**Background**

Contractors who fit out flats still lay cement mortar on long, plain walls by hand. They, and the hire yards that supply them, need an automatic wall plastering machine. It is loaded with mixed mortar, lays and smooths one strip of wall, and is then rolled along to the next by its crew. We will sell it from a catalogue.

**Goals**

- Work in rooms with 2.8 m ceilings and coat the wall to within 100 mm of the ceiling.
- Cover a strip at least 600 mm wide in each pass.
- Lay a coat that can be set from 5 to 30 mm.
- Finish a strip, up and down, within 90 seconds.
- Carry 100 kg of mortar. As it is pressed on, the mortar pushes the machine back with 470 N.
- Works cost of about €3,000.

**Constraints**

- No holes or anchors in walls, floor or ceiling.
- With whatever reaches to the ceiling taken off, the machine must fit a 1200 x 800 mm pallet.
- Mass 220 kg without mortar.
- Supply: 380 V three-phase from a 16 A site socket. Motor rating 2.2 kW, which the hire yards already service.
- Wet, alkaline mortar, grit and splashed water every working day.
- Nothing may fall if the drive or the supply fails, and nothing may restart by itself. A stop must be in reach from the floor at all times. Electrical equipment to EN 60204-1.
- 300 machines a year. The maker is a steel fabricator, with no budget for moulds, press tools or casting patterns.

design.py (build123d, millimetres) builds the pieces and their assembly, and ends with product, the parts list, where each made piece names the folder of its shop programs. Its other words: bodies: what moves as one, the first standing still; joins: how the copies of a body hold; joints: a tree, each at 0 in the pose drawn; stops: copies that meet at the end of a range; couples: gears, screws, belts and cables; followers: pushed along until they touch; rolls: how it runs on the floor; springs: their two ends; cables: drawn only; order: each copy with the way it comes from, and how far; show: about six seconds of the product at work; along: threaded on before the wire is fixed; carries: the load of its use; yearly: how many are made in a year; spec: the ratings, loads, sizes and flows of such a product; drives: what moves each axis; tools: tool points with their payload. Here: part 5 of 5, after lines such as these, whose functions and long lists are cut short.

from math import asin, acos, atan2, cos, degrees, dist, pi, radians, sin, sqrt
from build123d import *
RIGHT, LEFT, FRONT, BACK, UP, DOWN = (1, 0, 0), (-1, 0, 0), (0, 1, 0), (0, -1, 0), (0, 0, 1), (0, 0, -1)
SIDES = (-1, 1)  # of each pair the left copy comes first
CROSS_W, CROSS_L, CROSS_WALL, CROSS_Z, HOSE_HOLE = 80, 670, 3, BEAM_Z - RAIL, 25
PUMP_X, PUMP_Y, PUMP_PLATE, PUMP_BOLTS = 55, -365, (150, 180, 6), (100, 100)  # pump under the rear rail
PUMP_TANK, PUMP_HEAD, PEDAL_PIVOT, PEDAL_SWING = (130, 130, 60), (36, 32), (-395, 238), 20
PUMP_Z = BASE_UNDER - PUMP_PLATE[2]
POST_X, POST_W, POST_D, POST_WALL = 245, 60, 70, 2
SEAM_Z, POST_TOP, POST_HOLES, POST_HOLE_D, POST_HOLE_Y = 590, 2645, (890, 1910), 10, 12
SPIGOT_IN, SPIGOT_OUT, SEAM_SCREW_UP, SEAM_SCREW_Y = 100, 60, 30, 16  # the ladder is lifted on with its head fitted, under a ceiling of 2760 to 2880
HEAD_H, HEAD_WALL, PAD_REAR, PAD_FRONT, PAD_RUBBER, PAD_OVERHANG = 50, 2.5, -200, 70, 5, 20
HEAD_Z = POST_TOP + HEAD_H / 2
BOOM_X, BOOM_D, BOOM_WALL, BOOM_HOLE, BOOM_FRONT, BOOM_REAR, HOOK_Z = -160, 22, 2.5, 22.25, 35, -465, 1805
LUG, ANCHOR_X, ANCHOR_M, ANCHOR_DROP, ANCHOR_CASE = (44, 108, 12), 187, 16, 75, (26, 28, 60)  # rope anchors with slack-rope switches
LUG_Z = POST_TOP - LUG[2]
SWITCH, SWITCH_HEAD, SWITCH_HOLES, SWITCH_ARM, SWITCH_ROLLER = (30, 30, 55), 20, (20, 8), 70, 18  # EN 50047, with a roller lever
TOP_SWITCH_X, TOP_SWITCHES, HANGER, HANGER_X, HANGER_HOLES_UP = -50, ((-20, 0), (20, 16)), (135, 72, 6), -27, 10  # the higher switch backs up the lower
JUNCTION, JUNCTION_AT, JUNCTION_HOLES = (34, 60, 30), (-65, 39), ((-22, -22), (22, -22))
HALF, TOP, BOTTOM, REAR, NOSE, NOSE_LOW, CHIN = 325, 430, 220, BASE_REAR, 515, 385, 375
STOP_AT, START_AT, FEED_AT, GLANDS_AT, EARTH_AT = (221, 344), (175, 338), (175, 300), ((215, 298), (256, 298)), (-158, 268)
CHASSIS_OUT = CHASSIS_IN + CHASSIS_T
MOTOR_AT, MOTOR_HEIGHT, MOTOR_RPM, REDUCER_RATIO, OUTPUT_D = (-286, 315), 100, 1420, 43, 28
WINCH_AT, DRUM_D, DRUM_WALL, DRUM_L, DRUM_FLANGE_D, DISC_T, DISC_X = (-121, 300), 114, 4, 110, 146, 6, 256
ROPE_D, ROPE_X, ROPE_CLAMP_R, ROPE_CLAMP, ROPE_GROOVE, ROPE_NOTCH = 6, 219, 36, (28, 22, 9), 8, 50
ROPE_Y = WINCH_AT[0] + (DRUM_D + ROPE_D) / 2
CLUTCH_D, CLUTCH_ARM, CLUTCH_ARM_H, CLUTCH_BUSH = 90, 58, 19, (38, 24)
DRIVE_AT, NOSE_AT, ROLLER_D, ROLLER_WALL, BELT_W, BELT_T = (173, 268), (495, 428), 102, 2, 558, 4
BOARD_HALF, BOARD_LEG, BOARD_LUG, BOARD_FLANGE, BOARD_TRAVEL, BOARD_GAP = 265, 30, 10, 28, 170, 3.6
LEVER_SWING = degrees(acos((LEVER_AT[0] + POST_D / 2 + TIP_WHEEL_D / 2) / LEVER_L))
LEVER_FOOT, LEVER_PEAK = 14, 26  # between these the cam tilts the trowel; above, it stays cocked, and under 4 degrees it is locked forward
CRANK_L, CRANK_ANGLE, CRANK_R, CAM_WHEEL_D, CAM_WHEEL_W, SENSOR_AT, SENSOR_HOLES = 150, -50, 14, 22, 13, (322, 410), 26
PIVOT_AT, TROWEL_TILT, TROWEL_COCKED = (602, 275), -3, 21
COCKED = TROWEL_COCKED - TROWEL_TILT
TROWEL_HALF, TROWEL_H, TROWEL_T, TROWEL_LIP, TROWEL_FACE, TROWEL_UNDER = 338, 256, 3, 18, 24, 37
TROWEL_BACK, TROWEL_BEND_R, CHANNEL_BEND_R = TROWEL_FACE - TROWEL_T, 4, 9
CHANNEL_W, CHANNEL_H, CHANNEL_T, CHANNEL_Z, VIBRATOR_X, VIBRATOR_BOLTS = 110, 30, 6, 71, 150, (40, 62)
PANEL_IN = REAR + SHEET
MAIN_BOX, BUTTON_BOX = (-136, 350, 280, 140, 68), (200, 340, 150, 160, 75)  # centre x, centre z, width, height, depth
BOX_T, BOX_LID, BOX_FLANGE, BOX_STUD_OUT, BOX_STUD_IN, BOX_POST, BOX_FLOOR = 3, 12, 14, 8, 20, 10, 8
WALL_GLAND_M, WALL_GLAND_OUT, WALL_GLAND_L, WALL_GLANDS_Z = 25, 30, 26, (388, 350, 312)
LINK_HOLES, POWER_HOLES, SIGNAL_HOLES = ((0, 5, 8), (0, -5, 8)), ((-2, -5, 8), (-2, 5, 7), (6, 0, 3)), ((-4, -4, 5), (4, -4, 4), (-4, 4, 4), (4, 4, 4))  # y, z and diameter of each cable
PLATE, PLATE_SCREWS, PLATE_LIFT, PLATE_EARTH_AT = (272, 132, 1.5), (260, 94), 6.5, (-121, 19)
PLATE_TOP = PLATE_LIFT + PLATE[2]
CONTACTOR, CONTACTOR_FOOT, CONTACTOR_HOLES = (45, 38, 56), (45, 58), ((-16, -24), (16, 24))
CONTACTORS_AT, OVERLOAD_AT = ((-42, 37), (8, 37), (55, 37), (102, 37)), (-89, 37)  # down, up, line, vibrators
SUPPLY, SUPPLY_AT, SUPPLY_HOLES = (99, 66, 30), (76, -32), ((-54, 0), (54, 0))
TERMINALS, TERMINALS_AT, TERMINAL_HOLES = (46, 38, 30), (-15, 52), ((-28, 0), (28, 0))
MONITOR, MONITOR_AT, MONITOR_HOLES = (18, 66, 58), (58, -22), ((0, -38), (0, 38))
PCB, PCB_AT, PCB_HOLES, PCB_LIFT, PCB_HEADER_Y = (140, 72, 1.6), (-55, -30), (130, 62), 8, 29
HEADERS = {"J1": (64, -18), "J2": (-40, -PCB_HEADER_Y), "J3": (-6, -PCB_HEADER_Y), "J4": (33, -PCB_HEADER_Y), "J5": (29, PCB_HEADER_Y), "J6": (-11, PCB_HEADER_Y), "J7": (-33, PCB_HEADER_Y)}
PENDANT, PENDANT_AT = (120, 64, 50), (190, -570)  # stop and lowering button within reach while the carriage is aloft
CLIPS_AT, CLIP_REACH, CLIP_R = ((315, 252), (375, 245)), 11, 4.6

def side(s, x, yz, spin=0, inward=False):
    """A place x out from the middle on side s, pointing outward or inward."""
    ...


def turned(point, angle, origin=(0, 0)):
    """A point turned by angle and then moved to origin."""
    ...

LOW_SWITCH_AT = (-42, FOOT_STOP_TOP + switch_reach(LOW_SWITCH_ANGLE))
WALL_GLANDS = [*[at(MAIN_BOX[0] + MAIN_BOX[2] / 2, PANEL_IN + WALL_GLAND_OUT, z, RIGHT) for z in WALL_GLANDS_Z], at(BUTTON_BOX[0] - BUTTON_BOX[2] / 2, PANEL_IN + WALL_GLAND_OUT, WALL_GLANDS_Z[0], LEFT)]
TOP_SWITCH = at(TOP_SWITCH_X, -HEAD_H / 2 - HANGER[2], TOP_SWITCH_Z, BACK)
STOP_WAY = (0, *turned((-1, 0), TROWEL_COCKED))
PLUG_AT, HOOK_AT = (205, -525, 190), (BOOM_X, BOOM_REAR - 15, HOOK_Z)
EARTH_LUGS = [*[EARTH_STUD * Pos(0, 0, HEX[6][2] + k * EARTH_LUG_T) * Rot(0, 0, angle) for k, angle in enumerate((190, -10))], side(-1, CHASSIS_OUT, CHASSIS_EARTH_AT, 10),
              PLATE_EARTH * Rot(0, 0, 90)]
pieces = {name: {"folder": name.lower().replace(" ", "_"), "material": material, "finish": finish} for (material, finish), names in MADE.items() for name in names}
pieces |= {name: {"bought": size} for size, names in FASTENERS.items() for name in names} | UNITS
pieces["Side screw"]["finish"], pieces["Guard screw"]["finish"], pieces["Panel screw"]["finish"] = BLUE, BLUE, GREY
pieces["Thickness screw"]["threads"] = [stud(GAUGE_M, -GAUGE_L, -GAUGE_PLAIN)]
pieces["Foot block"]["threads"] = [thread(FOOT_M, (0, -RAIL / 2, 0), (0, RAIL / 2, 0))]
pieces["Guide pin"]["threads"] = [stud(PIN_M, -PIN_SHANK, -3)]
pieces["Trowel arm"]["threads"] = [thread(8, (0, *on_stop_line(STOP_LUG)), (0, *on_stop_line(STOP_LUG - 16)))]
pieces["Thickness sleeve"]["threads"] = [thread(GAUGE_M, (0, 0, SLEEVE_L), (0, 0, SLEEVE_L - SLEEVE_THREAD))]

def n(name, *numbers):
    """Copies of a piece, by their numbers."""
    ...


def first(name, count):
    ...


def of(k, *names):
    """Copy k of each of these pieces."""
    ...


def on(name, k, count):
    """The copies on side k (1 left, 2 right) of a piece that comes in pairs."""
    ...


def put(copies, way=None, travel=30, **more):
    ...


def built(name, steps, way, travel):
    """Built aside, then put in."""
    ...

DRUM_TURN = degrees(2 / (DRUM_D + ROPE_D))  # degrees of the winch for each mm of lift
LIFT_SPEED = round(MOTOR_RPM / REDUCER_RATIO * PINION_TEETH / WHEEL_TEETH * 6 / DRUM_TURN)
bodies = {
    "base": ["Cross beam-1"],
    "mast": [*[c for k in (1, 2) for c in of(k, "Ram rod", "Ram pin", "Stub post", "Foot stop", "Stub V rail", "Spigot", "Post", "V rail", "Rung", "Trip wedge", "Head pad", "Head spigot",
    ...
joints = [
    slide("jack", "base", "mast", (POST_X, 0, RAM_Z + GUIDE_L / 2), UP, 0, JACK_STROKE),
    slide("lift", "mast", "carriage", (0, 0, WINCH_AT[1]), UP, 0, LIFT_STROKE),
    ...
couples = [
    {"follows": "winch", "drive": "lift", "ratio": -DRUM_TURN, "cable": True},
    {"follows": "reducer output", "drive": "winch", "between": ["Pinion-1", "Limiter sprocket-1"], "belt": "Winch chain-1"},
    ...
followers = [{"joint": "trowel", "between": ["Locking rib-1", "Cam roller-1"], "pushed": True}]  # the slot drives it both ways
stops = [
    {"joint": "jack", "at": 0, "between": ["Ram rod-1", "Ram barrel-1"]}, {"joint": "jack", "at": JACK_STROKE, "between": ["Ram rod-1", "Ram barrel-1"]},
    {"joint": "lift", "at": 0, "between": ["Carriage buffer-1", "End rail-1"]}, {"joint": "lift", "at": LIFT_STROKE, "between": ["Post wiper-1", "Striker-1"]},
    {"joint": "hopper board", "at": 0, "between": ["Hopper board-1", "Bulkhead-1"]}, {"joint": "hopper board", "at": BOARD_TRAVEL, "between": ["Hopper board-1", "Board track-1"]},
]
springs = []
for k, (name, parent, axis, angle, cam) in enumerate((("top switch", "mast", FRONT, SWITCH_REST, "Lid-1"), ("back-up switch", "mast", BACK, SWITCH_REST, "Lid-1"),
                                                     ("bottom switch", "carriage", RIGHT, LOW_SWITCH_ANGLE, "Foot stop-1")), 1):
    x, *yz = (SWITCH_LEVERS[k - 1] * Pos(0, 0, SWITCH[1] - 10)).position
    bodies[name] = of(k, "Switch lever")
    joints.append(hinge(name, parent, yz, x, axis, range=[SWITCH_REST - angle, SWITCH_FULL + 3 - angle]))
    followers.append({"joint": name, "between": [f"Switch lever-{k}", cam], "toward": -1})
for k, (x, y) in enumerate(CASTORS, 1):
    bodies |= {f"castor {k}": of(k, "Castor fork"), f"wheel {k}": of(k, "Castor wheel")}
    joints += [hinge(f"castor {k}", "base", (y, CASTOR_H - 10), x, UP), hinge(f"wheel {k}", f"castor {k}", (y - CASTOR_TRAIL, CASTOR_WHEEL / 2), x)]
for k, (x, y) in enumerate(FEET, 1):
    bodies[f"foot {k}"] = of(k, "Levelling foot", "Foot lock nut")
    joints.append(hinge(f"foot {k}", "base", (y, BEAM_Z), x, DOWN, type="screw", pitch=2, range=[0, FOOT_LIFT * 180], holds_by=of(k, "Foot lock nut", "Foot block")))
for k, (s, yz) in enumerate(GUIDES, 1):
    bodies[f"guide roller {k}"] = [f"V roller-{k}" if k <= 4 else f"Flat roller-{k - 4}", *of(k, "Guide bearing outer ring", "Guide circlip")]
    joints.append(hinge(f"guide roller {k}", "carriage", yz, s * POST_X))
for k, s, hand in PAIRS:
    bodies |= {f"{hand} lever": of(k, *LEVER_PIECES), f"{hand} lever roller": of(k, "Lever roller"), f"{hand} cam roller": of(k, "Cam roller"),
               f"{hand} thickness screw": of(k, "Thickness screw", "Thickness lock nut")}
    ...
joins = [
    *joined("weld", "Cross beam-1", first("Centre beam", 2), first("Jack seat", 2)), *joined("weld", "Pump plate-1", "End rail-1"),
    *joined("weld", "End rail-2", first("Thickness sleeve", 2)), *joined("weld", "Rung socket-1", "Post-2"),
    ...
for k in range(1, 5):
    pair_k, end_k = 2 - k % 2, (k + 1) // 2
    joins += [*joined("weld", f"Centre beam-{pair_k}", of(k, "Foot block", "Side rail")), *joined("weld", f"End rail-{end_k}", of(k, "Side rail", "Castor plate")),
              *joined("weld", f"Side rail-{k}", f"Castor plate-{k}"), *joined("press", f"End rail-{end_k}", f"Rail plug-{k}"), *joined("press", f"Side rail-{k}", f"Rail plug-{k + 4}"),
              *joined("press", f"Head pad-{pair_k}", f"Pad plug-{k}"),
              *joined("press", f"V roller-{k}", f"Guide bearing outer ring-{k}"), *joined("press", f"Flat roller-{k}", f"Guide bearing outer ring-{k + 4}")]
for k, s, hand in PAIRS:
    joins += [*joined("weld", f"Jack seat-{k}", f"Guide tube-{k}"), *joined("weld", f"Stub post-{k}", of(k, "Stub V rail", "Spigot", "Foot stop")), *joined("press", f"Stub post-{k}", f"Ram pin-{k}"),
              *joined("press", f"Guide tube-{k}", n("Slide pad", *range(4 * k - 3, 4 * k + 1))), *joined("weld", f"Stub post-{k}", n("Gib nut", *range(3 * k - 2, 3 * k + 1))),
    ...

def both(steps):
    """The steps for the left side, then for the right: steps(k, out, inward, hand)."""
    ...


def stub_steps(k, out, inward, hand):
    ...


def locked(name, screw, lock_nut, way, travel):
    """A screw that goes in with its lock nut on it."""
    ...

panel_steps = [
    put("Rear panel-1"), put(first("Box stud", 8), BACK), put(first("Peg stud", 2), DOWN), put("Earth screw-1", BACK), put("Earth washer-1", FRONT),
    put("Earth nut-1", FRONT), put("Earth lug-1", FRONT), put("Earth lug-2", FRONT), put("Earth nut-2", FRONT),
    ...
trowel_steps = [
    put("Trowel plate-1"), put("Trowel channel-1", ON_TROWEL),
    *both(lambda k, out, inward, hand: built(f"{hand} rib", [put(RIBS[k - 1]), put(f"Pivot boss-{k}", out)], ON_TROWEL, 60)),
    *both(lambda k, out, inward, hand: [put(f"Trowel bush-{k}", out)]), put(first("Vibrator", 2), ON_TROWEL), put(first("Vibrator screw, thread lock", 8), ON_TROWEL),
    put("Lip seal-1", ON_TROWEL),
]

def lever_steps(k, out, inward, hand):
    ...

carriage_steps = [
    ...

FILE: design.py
    *both(lambda k, out, inward, hand: [put(on("Cross bar bolt", k, 4), out), put(f"Lever sensor-{k}", out), put(on("Sensor screw", k, 4), out)]),
    put("Conveyor belt-1", in_place="threaded"), put(first("Belt tension screw, thread lock", 2), FRONT, 50),
    put(of(3, "Limit switch", "Switch lever"), LEFT), put(n("Switch screw", 5, 6), LEFT, 40), put("Earth lug-3", LEFT), put("Chassis earth screw-1", LEFT),
    put("Chain tray-1", RIGHT, 50), put(first("Tray screw, thread lock", 2), RIGHT, 40), put(first("Cable clip", 2), LEFT), put(first("Clip screw", 2), LEFT),
    put(first("Shaft key", 2), FRONT, 10), put(of(1, "Torque limiter", "Limiter sprocket"), RIGHT, 70), put("Pinion-1", RIGHT, 80),
    put("Pinion set screw-1", UP, 15), put("Winch chain-1", in_place="wound"), put("Chain cover-1", UP, 70), put(n("Tray screw, thread lock", 3, 4), RIGHT, 40),
    *built("clutch", [put(of(1, "Clutch field", "Clutch rotor", "Clutch armature")), put("Clutch bush-1", RIGHT)], RIGHT, 80),
    put(["Clutch arm screw-1", *first("Shaft end washer", 2)], RIGHT), put(first("Shaft end screw, thread lock", 2), RIGHT),
    *both(lambda k, out, inward, hand: [
        *built(f"{hand} side", [put(f"{hand.capitalize()} side plate-1"), put(on("Ledge nut", k, 8), DOWN, 10), put(on("Panel nut", k, 4), FRONT, 10),
                                *([put([*first("Tensioner nut", 2), "Guard nut-1"], inward, 10)] if hand == "right" else []),
                                put(on("Carriage buffer", k, 4), DOWN), put(on("Buffer nut", k, 4), UP, 20), put(f"Post wiper-{k}", UP),
                                put(on("Wiper washer", k, 4), UP), put(on("Wiper screw, thread lock", k, 4) + [f"Lever rest-{k}"], UP)], out, 120),
        put(f"Trowel arm-{k}", out), put(on("Arm screw, thread lock", k, 4), out, 70), *locked(f"{hand} trowel stop", f"Trowel stop screw-{k}", f"Stop lock nut-{k}", STOP_WAY, 70)]),
    put(on("Side screw", 1, 8), LEFT, 50), put("Side screw-8", RIGHT, 50),
    put(["Pinion-2", "Chain wheel-1"], RIGHT, 50), put("Pinion set screw-2", UP, 15), put(first("Chain wheel screw, thread lock", 4), RIGHT), put("Conveyor chain-1", in_place="wound"),
    put("Chain tensioner-1", UP, 80), put(first("Tensioner screw, thread lock", 2), RIGHT, 40),
    *built("chain guard", [put("Guard rim-1"), put("Guard face-1", RIGHT), put(first("Guard tab", 4), LEFT)], RIGHT, 60), put([*on("Side screw", 2, 6), "Guard screw-1"], RIGHT, 50),
    *built("rear panel", panel_steps, BACK, 100), put(first("Panel screw", 4), BACK), put("Lid-1", UP, 100), put(first("Lid screw", 2) + first("Peg", 2), UP),
    {"group": "trowel", "steps": trowel_steps}, put("@trowel", path=[[0, 0, -40], [0, 330, 0]]),
    *both(lambda k, out, inward, hand: [put(f"Trowel pivot screw-{k}", path=[[45 * inward[0], 0, 0], [0, -30, 0], [0, 0, -150]]), *lever_steps(k, out, inward, hand),
                                        put(f"Gas spring screw-{k}", out), put(f"Gas spring nut-{k}", path=[[10 * inward[0], 0, 0], [0, -20, 0], [0, 0, 80]]),
                                        put(f"{hand.capitalize()} cheek-1", out), put(on("Cheek washer", k, 4), out), put(on("Cheek screw", k, 4), out)]),
]

head_steps = [
    put("Head beam-1"), *both(lambda k, out, inward, hand: [put(f"Head pad-{k}", out)]), put(first("Head spigot", 2), DOWN), put("Cable boom-1", BACK, 80),
    put(first("Rope lug", 2), DOWN), put("Switch hanger-1", BACK), put(first("Ceiling rubber", 2), UP), put(n("Pad plug", 1, 2), BACK), put(n("Pad plug", 3, 4), FRONT),
    put("Boom bush-1", BACK), put("Boom bush-2", FRONT), *[put(of(k, "Limit switch", "Switch lever"), BACK) for k in (1, 2)], put(first("Switch screw", 4), BACK, 40),
    put("Junction box-1", BACK), put(first("Junction box screw", 2), BACK),
    *both(lambda k, out, inward, hand: built(f"{hand} rope end", [put(f"Rope terminal-{k}"), put(f"Rope nut-{k}", DOWN, 100)], UP, 90)), put(n("Rope nut", 3, 4), DOWN, 80),
]
ladder_steps = [
    put("Post-1"), put(first("Rung", 2), RIGHT), put("Post-2", RIGHT), put("Rung socket-1", LEFT), put(first("V rail", 2), BACK), put(first("Trip wedge", 2), BACK),
    *built("head", head_steps, UP, SPIGOT_IN + 10), *both(lambda k, out, inward, hand: [put(f"Striker-{k}", out), put(on("Striker screw", k, 4), out)]),
]
order = [
    put("Cross beam-1"), put(first("Jack seat", 2), UP), put(first("Guide tube", 2), UP), put(first("Centre beam", 2), UP), put(first("Foot block", 4), DOWN),
    put(first("Side rail", 4), UP), put(first("End rail", 2), UP), put(first("Castor plate", 4) + ["Pump plate-1"], DOWN), put(first("Thickness sleeve", 2), FRONT),
    *both(lambda k, out, inward, hand: [put(on("Rail plug", k, 4) + [f"Beam plug-{k}"], out)]), put(n("Rail plug", 5, 6), FRONT), put(n("Rail plug", 7, 8), BACK),
    *[put(of(k, "Castor top", "Castor fork", "Castor wheel"), DOWN) for k in range(1, 5)], put(first("Castor bolt, thread lock", 16), DOWN, 15),
    *[step for k in range(1, 5) for step in locked(f"foot {k}", f"Levelling foot-{k}", f"Foot lock nut-{k}", DOWN, 80)],
    *both(lambda k, out, inward, hand: locked(f"{hand} thickness screw", f"Thickness screw-{k}", f"Thickness lock nut-{k}", FRONT, 80)),
    put(of(1, "Foot pump", "Pump pedal"), path=[[0, 145, 0], [0, 0, 150]]), put(first("Pump bolt, thread lock", 4), UP),
    *both(stub_steps), *built("carriage", carriage_steps, UP, 560), *built("ladder", ladder_steps, UP, SPIGOT_OUT + 2), *both(lambda k, out, inward, hand: [put(on("Seam screw", k, 4), inward)]),
    put(of(1, "Snap hook", "Mains plug", "Stop pendant"), BACK),
]

ORANGE, SHEATH, EARTH, BLUE_CORE = "#f0782a rubber", "black rubber", "#7fae2a plastic", "#2a56b0 plastic"


def cable(d, finish, *points, body="carriage"):
    """A point is (x, y, z) or ((x, y, z), direction); a body's name holds for the points after it."""
    through = []
    for point in points:
        if isinstance(point, str):
            body = point
        else:
            through.append([body, list(point)] if len(point) == 3 else [body, *map(list, point)])
    return {"d": d, "finish": finish, "through": through}


def in_box(x, up, out, way=None):
    """A point in the electrical box, and the way there, as seen from its lid."""
    point = MAIN_BOX[0] - x, PANEL_IN + out, MAIN_BOX[1] + up
    return (point, (-way[0], way[2], way[1])) if way else point


def at_header(name, along=0):
    return in_box(PCB_AT[0] + HEADERS[name][0] + along, PCB_AT[1] + HEADERS[name][1], PLATE_LIFT + PCB_LIFT + PCB[2] + 12, (0, 0, 1))


def in_gland(k, hole, way=RIGHT):
    """Both ends of a hole in a wall gland of the electrical box, in the order of the way."""
    ends = [(tuple((WALL_GLANDS[k] * Pos(*hole[:2], z)).position), way) for z in (-10, WALL_GLAND_L)]
    return ends if way == RIGHT else ends[::-1]


def jumper(x0, x1, face, bow, out):
    """Three cores from one device to another, along their upper or lower faces."""
    s = 1 if x1 > x0 else -1
    return cable(3, SHEATH, in_box(x0, face, out, (3 * s, bow / 4, 0)), *[in_box(x, face + bow, out, (s, 0, 0)) for x in (x0 + 20 * s, x1 - 20 * s)], in_box(x1, face, out, (3 * s, -bow / 4, 0)))


def to_left_bay(x, y, z):
    """Between the box's lid and the motor, then forward along the left side plate."""
    return ((20, y, z), LEFT), ((x + 40, y, z), LEFT), ((x, y + 40, z), FRONT)


def to_sensor(s):
    y, z = SENSOR_AT[0] - 8, SENSOR_AT[1] + 8.5
    return ((s * 310, 110, 409), FRONT), ((s * 299, 212, z), (-0.1 * s, 1, 0)), ((s * (CHASSIS_OUT + 5), 275, z), FRONT), ((s * (CHASSIS_OUT + 5), y, z), FRONT)


def on_hanger(x, up, out=15):
    return tuple((TOP_SWITCH * Pos(x, up, out)).position)


def at_lug(k, sign):
    """The mouth of an earth lug, with the way out of it or into it."""
    return tuple((EARTH_LUGS[k] * Pos(19, 0, 2.5)).position), tuple(Plane(EARTH_LUGS[k]).x_dir * sign)


def rope_tail(s):
    """From the last turn on the drum, through the flange's notch and under the clamp."""
    place, r, x = side(s, DISC_X, WINCH_AT), (DRUM_D + ROPE_D) / 2, ROPE_CLAMP_R + ROPE_GROOVE
    points = [(*turned((r, 0), s * (ROPE_NOTCH + angle)), z) for angle, z in ((8, -4), (0, DISC_T / 2), (-6, DISC_T + 4))] + [(x, s * y, DISC_T + 2.5) for y in (14, -20)]
    return cable(ROPE_D - 1, "steel", *[tuple((place * Pos(point)).position) for point in points], body="winch")


def on_trowel(x, y, z):
    return (x, *turned((y, z), TROWEL_TILT, PIVOT_AT))


VIBRATOR_AXIS, VIBRATOR_HALF = (TROWEL_BACK - CHANNEL_H - 30, CHANNEL_Z), 72.5
(DOWN_X, DEVICE_Y), (UP_X, _), (LINE_X, _), (SHAKE_X, _) = CONTACTORS_AT
DEVICE_LOW, DEVICE_HIGH = (DEVICE_Y + s * CONTACTOR[1] / 2 for s in SIDES)
TERMINAL_X, TERMINAL_Z, LINK_Y = BUTTON_BOX[0] - TERMINALS_AT[0], BUTTON_BOX[1] + TERMINALS_AT[1], PANEL_IN + WALL_GLAND_OUT
TERMINAL_LEFT, TERMINAL_LOW, MONITOR_X = TERMINAL_X - TERMINALS[0] / 2, TERMINAL_Z - TERMINALS[1] / 2, BUTTON_BOX[0] - MONITOR_AT[0]
JUNCTION_LEFT, JUNCTION_RIGHT = (JUNCTION_AT[0] + s * JUNCTION[0] / 2 for s in SIDES)
PENDANT_ENDS = [((PENDANT_AT[0] + s * (PENDANT[0] / 2 + 20), PENDANT_AT[1], PENDANT[2] / 2), LEFT) for s in SIDES]
LEAD_Z, SLACK_Z = TOP_SWITCHES[1][1] + SWITCH[2] - 7, LUG_Z + ANCHOR_CASE[2] - 6

# Rails
#   380 V, 3 phases, N and PE, from a site socket with a 16 A breaker and a 30 mA trip: plug, supply lead 5G1.5, latching stop switch (it cuts all drives and so sets the brake),
#     terminal block, phase monitor, link cable 5G1.5, overload relay, line contactor.
#   24 V, 2 A: fused power supply, from L1 and N; it feeds the relay board, J1.
# Loads
#   Lift motor, 2.2 kW, 5 A (30 A at the start): reversing contactor; motor cable 4G1.5.
#   Spring brake: rectifier in the motor's terminal box, so it lifts only while the motor is fed; brake lead 2 x 0.75.
#   Vibrators, 2 x 40 W, 0.15 A each, with thermal cut-outs: a contactor of their own, on with the up contactor; vibrator cable 4G1.5, looped on to the second.
#   Conveyor clutch, 24 V 0.63 A: relay board J5, on the way up while both levers are raised, and through the conveyor switch; clutch lead 2 x 0.75.
#   Contactor coils, 24 V 0.13 A each: J5; coil leads 0.75. The line contactor holds only after a button is pressed; it drops at any stop, at a loss of power and at the bottom.
# Inputs
#   Overload relay and phase monitor: J6. Start button and conveyor switch: J3. From the button box they come by the control link, 16 x 0.34.
#   Pendant stop and lowering button, top switch, back-up switch (it drops the line contactor), slack-rope switches: J4, orange trailing cable 7G0.75, hung from the boom.
#   Lever sensors: J2, sensor leads 3 x 0.34. Bottom switch: J7, switch lead 2 x 0.5.
#   Earth: link cable to the stud of the mounting plate, on to the earth screws of rear panel and chassis, 1.5 green and yellow; motor and vibrators through their cables; a strap bonds the trowel.
cables = [
    *[cable(ROPE_D, "steel", "mast", ((s * ANCHOR_X, ROPE_Y, LUG_Z - ANCHOR_DROP), DOWN), "carriage", ((s * ROPE_X, ROPE_Y, WINCH_AT[1]), DOWN),
            "winch", ((s * ROPE_X, *turned(((DRUM_D + ROPE_D) / 2, 0), -30, WINCH_AT)), (0, *turned((0, -1), -30)))) for s in SIDES],
    *[rope_tail(s) for s in SIDES],
    *[cable(9, SHEATH, ((PUMP_X + 20 * s, PUMP_Y + 15 + PUMP_TANK[1] / 2, PUMP_Z - 35), FRONT), ((PUMP_X + 5 * s, -CROSS_W / 2 - 5, CROSS_Z), FRONT),
            ((PUMP_X + 50 * s, 0, CROSS_Z), (s, 0, 0)), ((s * (POST_X - 7), 0, CROSS_Z), (s, 0, 0)), body="base") for s in SIDES],
    # supply and button box
    cable(10, ORANGE, "plug", (PLUG_AT, UP), "carriage", ((GLANDS_AT[0][0], REAR - 28, GLANDS_AT[0][1]), FRONT), ((GLANDS_AT[0][0], REAR + 12, GLANDS_AT[0][1]), FRONT),
          ((STOP_AT[0] - 5, REAR + 45, STOP_AT[1] - 22), (0, 0.3, 1))),
    cable(6, SHEATH, ((STOP_AT[0], LINK_Y - 7, STOP_AT[1] + 22), UP), ((STOP_AT[0], LINK_Y - 7, TERMINAL_LOW), UP)),
    cable(3, EARTH, ((GLANDS_AT[0][0] + 3, REAR + 12, GLANDS_AT[0][1]), (0.8, 1, 0)), ((STOP_AT[0] + 29, LINK_Y + 14, STOP_AT[1]), UP), ((TERMINAL_X + TERMINALS[0] / 2, LINK_Y + 3, TERMINAL_LOW + 6), (-1, 0, 0.5))),
    cable(6, SHEATH, ((GLANDS_AT[1][0], REAR + 12, GLANDS_AT[1][1]), FRONT), ((GLANDS_AT[1][0] + 6, REAR + 36, STOP_AT[1]), UP), ((TERMINAL_X + TERMINALS[0] / 2, LINK_Y - 4, TERMINAL_Z), LEFT)),
    cable(4, SHEATH, ((TERMINAL_LEFT, LINK_Y - 14, TERMINAL_LOW + 4), LEFT), ((MONITOR_X + 5, LINK_Y - 12, BUTTON_BOX[1] + MONITOR_AT[1] + MONITOR[1] / 2), DOWN)),
    cable(4, SHEATH, ((START_AT[0] - 3, LINK_Y - 6, START_AT[1] + 16), UP), ((TERMINAL_LEFT, LINK_Y - 7, TERMINAL_LOW + 3), RIGHT)),
    cable(4, SHEATH, ((FEED_AT[0], PANEL_IN + BOX_T + 40, FEED_AT[1]), FRONT), ((FEED_AT[0] + 5, LINK_Y + 32, START_AT[1]), UP), ((TERMINAL_LEFT + 8, PANEL_IN + BOX_FLOOR + TERMINALS[2], TERMINAL_Z - 8), BACK)),
    *[cable(hole[2], SHEATH, ((TERMINAL_LEFT, LINK_Y, WALL_GLANDS_Z[0] + hole[1]), LEFT), *in_gland(0, hole, LEFT), *end)
      for hole, end in zip(LINK_HOLES, ([in_box(OVERLOAD_AT[0] - CONTACTOR[0] / 2, WALL_GLANDS_Z[0] + LINK_HOLES[0][1] - MAIN_BOX[1], WALL_GLAND_OUT, (1, 0, 0))], []))],
    # electrical box
    *[cable(4, SHEATH, at_header(name), in_box(PCB_AT[0] + HEADERS[name][0] - 25, -35, out, (-1, 1, 0)), in_box(-116, 12, 42, (0, 1, -0.5)), in_gland(0, LINK_HOLES[1])[0])
      for name, out in (("J3", 54), ("J4", 59))],
    cable(3, EARTH, at_lug(3, 1), in_box(-120, 56, 21, (0, 0, 1)), *in_gland(0, LINK_HOLES[0]), ((TERMINAL_LEFT, LINK_Y, WALL_GLANDS_Z[0] + LINK_HOLES[0][1]), RIGHT)),
    cable(3, EARTH, at_lug(3, 1), in_box(-118, 59, 30, (0, 0, 1)), in_box(-117, 38, 52, (0, -1, 0)), in_box(-118, 14, 42, (0, -1, -0.5)), *in_gland(1, POWER_HOLES[2]),
          ((42, -404, 338), (0, 0.5, -1)), ((16, -398, 280), (-0.7, 0, -1)), ((-30, -425, 264), (-1, -0.4, 0)), at_lug(0, -1)),
    cable(3, EARTH, at_lug(1, 1), ((-265, -425, 264), (-1, 0.5, 0)), ((-292, -395, 264), FRONT), at_lug(2, -1)),
    jumper(OVERLOAD_AT[0] + 10, LINE_X, DEVICE_HIGH, 6, 24), jumper(LINE_X - 5, UP_X - 5, DEVICE_LOW, -5, 58), jumper(LINE_X + 5, SHAKE_X + 10, DEVICE_LOW, -5, 58),
    jumper(UP_X + 5, DOWN_X - 5, DEVICE_HIGH, 6, 44), jumper(UP_X - 10, DOWN_X - 10, DEVICE_LOW, -5, 52),
    cable(3, SHEATH, in_box(OVERLOAD_AT[0], DEVICE_LOW, 20, (1, -0.5, 0)), in_box(OVERLOAD_AT[0] + 25, 12, 20, (1, 0, 0)), in_box(20, 12, 20, (1, 0, 0)),
          in_box(SUPPLY_AT[0] - 35, SUPPLY_AT[1] + SUPPLY[1] / 2, 20, (1, -1, 0))),
    cable(4, "#c0281e plastic", at_header("J1"), in_box(24, PCB_AT[1] + HEADERS["J1"][1], 52, (1, 0, 0)),
          in_box(SUPPLY_AT[0] - 36, PCB_AT[1] + HEADERS["J1"][1], PLATE_TOP + SUPPLY[2], (0, 0, -1))),
    *[cable(3, BLUE_CORE, at_header("J5", 10 * k - 20), *[in_box(x - 25, 4, 44 + k, (1, 0, 0))] * (k > 1), in_box(x, DEVICE_LOW, 44, (0.5 * (k > 0), 1, 0))) for k, (x, _) in enumerate(CONTACTORS_AT)],
    cable(3, BLUE_CORE, at_header("J6", -5), in_box(OVERLOAD_AT[0] + 12, DEVICE_LOW, 42, (0, 1, 0))),
    # motor, brake, vibrators, clutch
    cable(8, SHEATH, in_box(DOWN_X, DEVICE_LOW, 50, (-1, -0.7, 0)), in_box(-92, -4, 41, (-1, -0.1, -0.45)), *in_gland(1, POWER_HOLES[0]), ((75, -412, 358), (0.7, 0.6, 0.4)),
          ((104, -370, 388), (0.1, 0.8, 0.4)), ((102, MOTOR_AT[0], 408), FRONT), ((45, -185, 402), (-1, 0.2, -0.2)), ((-25, -181, 355), DOWN)),
    cable(5, SHEATH, ((-80, -181, 355), UP), ((-130, -195, 392), LEFT), ((-220, *turned((90, 0), 45, MOTOR_AT)), (0, -1, -1))),
    cable(7, SHEATH, in_box(SHAKE_X - 5, DEVICE_LOW, 51, (-1, -0.8, 0)), in_box(40, -3, 56, (-1, 0, 0)), in_box(-50, -3, 59, (-1, 0, 0)), in_box(-98, 5, 42, (-1, 0.1, -0.7)),
          *in_gland(1, POWER_HOLES[1]), ((55, -400, 374), (0, 0.8, 0.6)), *to_left_bay(-313, -375, 398), ((-313, -60, 398), FRONT), ((-310, 173, 288), FRONT),
          *[((-CHASSIS_OUT - CLIP_R, y, z + CLIP_REACH), FRONT) for y, z in CLIPS_AT], ((-285, 500, 262), (0.2, 1, 0.2)),
          "trowel", on_trowel(-265, -42, 40), (on_trowel(-VIBRATOR_X - VIBRATOR_HALF, *VIBRATOR_AXIS), RIGHT)),
    cable(3, EARTH, ((-CHASSIS_OUT - 3, CLIPS_AT[1][0] + 4, CLIPS_AT[1][1]), FRONT), ((-278, 500, 250), (0.2, 1, 0.2)), "trowel", on_trowel(-240, -30, 25),
          (on_trowel(-VIBRATOR_X - VIBRATOR_BOLTS[0] / 2 - 5, TROWEL_BACK - CHANNEL_H - 9.5, CHANNEL_Z - VIBRATOR_BOLTS[1] / 2), RIGHT)),
    cable(7, SHEATH, (on_trowel(VIBRATOR_HALF - VIBRATOR_X, *VIBRATOR_AXIS), RIGHT), (on_trowel(VIBRATOR_X - VIBRATOR_HALF, *VIBRATOR_AXIS), RIGHT), body="trowel"),
    cable(5, SHEATH, at_header("J5", 20), in_box(-35, -22, 48, (-1, -0.5, 0)), in_box(-92, -42, 38, (-1, 0, -0.4)), *in_gland(2, SIGNAL_HOLES[0]), ((75, -410, 322), (1, 0.7, 0.5)),
          ((114, -369, 348), (1, 0.6, 0.6)), ((180, -360, 385), (1, 0.1, 0.3)), ((270, -345, 402), (1, 0.3, 0)), ((315, -290, 404), FRONT), ((315, 110, 404), FRONT),
          ((311, DRIVE_AT[0], DRIVE_AT[1] + CLUTCH_D / 2), DOWN)),
    # sensors and limit switches
    cable(4, SHEATH, at_header("J2", 8), in_box(-102, -50, 44, (-1, 0.4, 0)), *in_gland(2, SIGNAL_HOLES[1]), ((72, -403, 326), (1, 0.7, 0.6)), ((112, -365, 355), (1, 0.6, 0.6)),
          ((180, -354, 391), (1, 0.1, 0.3)), ((268, -338, 408), (1, 0.3, 0)), ((310, -290, 409), FRONT), *to_sensor(1)),
    cable(4, SHEATH, at_header("J2"), in_box(-103, -43, 41, (-0.6, 1, -0.2)), *in_gland(2, SIGNAL_HOLES[2]), ((53, -406, 338), (0, 0.5, 1)), ((46, -382, 390), (-0.4, 0.3, 1)),
          *to_left_bay(-310, -376, 409), *to_sensor(-1)),
    cable(4, SHEATH, at_header("J7"), in_box(-98, -20, 48, (-0.6, -1, 0)), *in_gland(2, SIGNAL_HOLES[3]), ((48, -400, 336), (0, 0.5, 1)), ((42, -378, 372), (-0.4, 0.4, 1)),
          *to_left_bay(-316, -370, 390), ((-316, -110, 390), FRONT), ((-306, LOW_SWITCH_AT[0], 320), DOWN), ((-CHASSIS_OUT - SWITCH[1] / 2, LOW_SWITCH_AT[0], LOW_SWITCH_AT[1] + SWITCH[2]), DOWN)),
    cable(10, ORANGE, ((GLANDS_AT[1][0], REAR + 12, GLANDS_AT[1][1]), BACK), ((GLANDS_AT[1][0], REAR - 28, GLANDS_AT[1][1]), BACK), "base", ((305, -555, 190), (0.3, -0.2, -1)), ((315, -568, 75), DOWN), PENDANT_ENDS[1]),
    cable(10, ORANGE, PENDANT_ENDS[0], ((10, -565, 8), LEFT), ((-85, -540, 150), (-0.1, 0.2, 1)),
          "mast", (-115, -505, 480), (-150, -492, 950), ((BOOM_X + 12, HOOK_AT[1] - 16, HOOK_Z - 60), UP), ((BOOM_X, BOOM_REAR - 40, HEAD_Z - 45), UP), ((BOOM_X, BOOM_REAR - 2, HEAD_Z), FRONT),
          ((BOOM_X, BOOM_FRONT + 2, HEAD_Z), FRONT), ((BOOM_X + 12, BOOM_FRONT + 37, HEAD_Z - 35), DOWN), ((BOOM_X + 30, 25, POST_TOP - 44), (0.3, -1, 0)),
          ((BOOM_X + 43, -13, POST_TOP - 44), BACK), (on_hanger(JUNCTION_AT[0], JUNCTION_AT[1] - JUNCTION[1] / 2), UP), body="base"),
    *[cable(4, SHEATH, (on_hanger(JUNCTION_RIGHT, up + SWITCH[2] - 7), RIGHT), (on_hanger(x - SWITCH[0] / 2, up + SWITCH[2] - 7), RIGHT), body="mast") for x, up in TOP_SWITCHES],
    cable(4, SHEATH, (on_hanger(JUNCTION_LEFT, LEAD_Z), LEFT), ((ANCHOR_CASE[0] / 2 - ANCHOR_X, ROPE_Y, SLACK_Z), LEFT), body="mast"),
    cable(4, SHEATH, (on_hanger(JUNCTION_AT[0], LEAD_Z, JUNCTION[2]), (1, -0.7, 0)), (on_hanger(0, LEAD_Z, 40), RIGHT), ((90, -HEAD_H / 2 - 2.5, SLACK_Z), RIGHT),
          ((ANCHOR_X - ANCHOR_CASE[0] / 2, ROPE_Y, SLACK_Z), RIGHT), body="mast"),
    cable(5, ORANGE, ((BOOM_X, BOOM_REAR + 8, HEAD_Z - BOOM_D / 2), DOWN), "hook", (HOOK_AT, DOWN), body="mast"),
]

product = {
    "name": "Automatic wall plastering machine",
    "yearly": 300,
    "pieces": pieces, "bodies": bodies, "joins": joins, "joints": joints, "stops": stops, "springs": springs, "couples": couples, "followers": followers,
    "drives": [
        # The lift's rating is that of its keys and ropes; motor and gearing give more.
        {"joint": "lift", "by": ["Motor stator-1", "Motor rotor-1"], "rated": 4000, "peak": 6000, "speed": LIFT_SPEED, "brake": True},
        {"joint": "conveyor", "by": ["Clutch field-1", "Clutch rotor-1"], "rated": 50, "peak": 100, "speed": round(LIFT_SPEED * DRUM_TURN)},
        # The jack is pumped by foot, 4 mm a stroke, and its brake is the pump's check valve
        {"joint": "jack", "by": ["Ram barrel-1", "Ram rod-1"], "rated": 6000, "peak": 8000, "speed": 4, "brake": True},
    ],
    "tools": [{"on": "Trowel plate-1", "at": [0, *turned((TROWEL_FACE, TROWEL_H / 2), TROWEL_TILT, PIVOT_AT)], "payload_kg": 100}],
    "rolls": {"along": list(FRONT), "wheels": [[f"wheel {k}", f"Castor wheel-{k}"] for k in range(1, 5)]},
    "cables": cables,
    "order": order,
    "carries": [{"on": ["Belt bed-1"], "newtons": 1000}],
    "spec": {"grams": 220000, "size": [1200, 800, None], "volts": 380, "watts": 2200,
             "work": [{"drive": "left lever", "by": "hand", "out": "trowel", "travel": COCKED}],
             "loads": [{"on": "Trowel plate-1", "newtons": 470, "way": list(BACK)}]},
    "show": [
        {"move": {"roll": 250}, "seconds": 0.7},
        {"move": {"left lever": LEVER_SWING, "right lever": LEVER_SWING, "hopper board": BOARD_TRAVEL}, "seconds": 0.8},
        {"move": {"jack": 80, "pedal": PEDAL_SWING}, "seconds": 0.6},
        {"move": {"lift": 1800, "conveyor": 1800 * DRUM_TURN, "pedal": 0}, "seconds": 2.2, "steady": True},
        {"move": {"lift": 1950, "conveyor": 1950 * DRUM_TURN, "left lever": LEVER_PEAK, "right lever": LEVER_PEAK}, "seconds": 0.3, "steady": True},
        {"move": {"lift": 2140, "left lever": 2.5, "right lever": 2.5, "hopper board": BOARD_TRAVEL - 60}, "seconds": 0.5, "steady": True},
        {"move": {"lift": 0}, "seconds": 1.8, "steady": True},
    ],
}
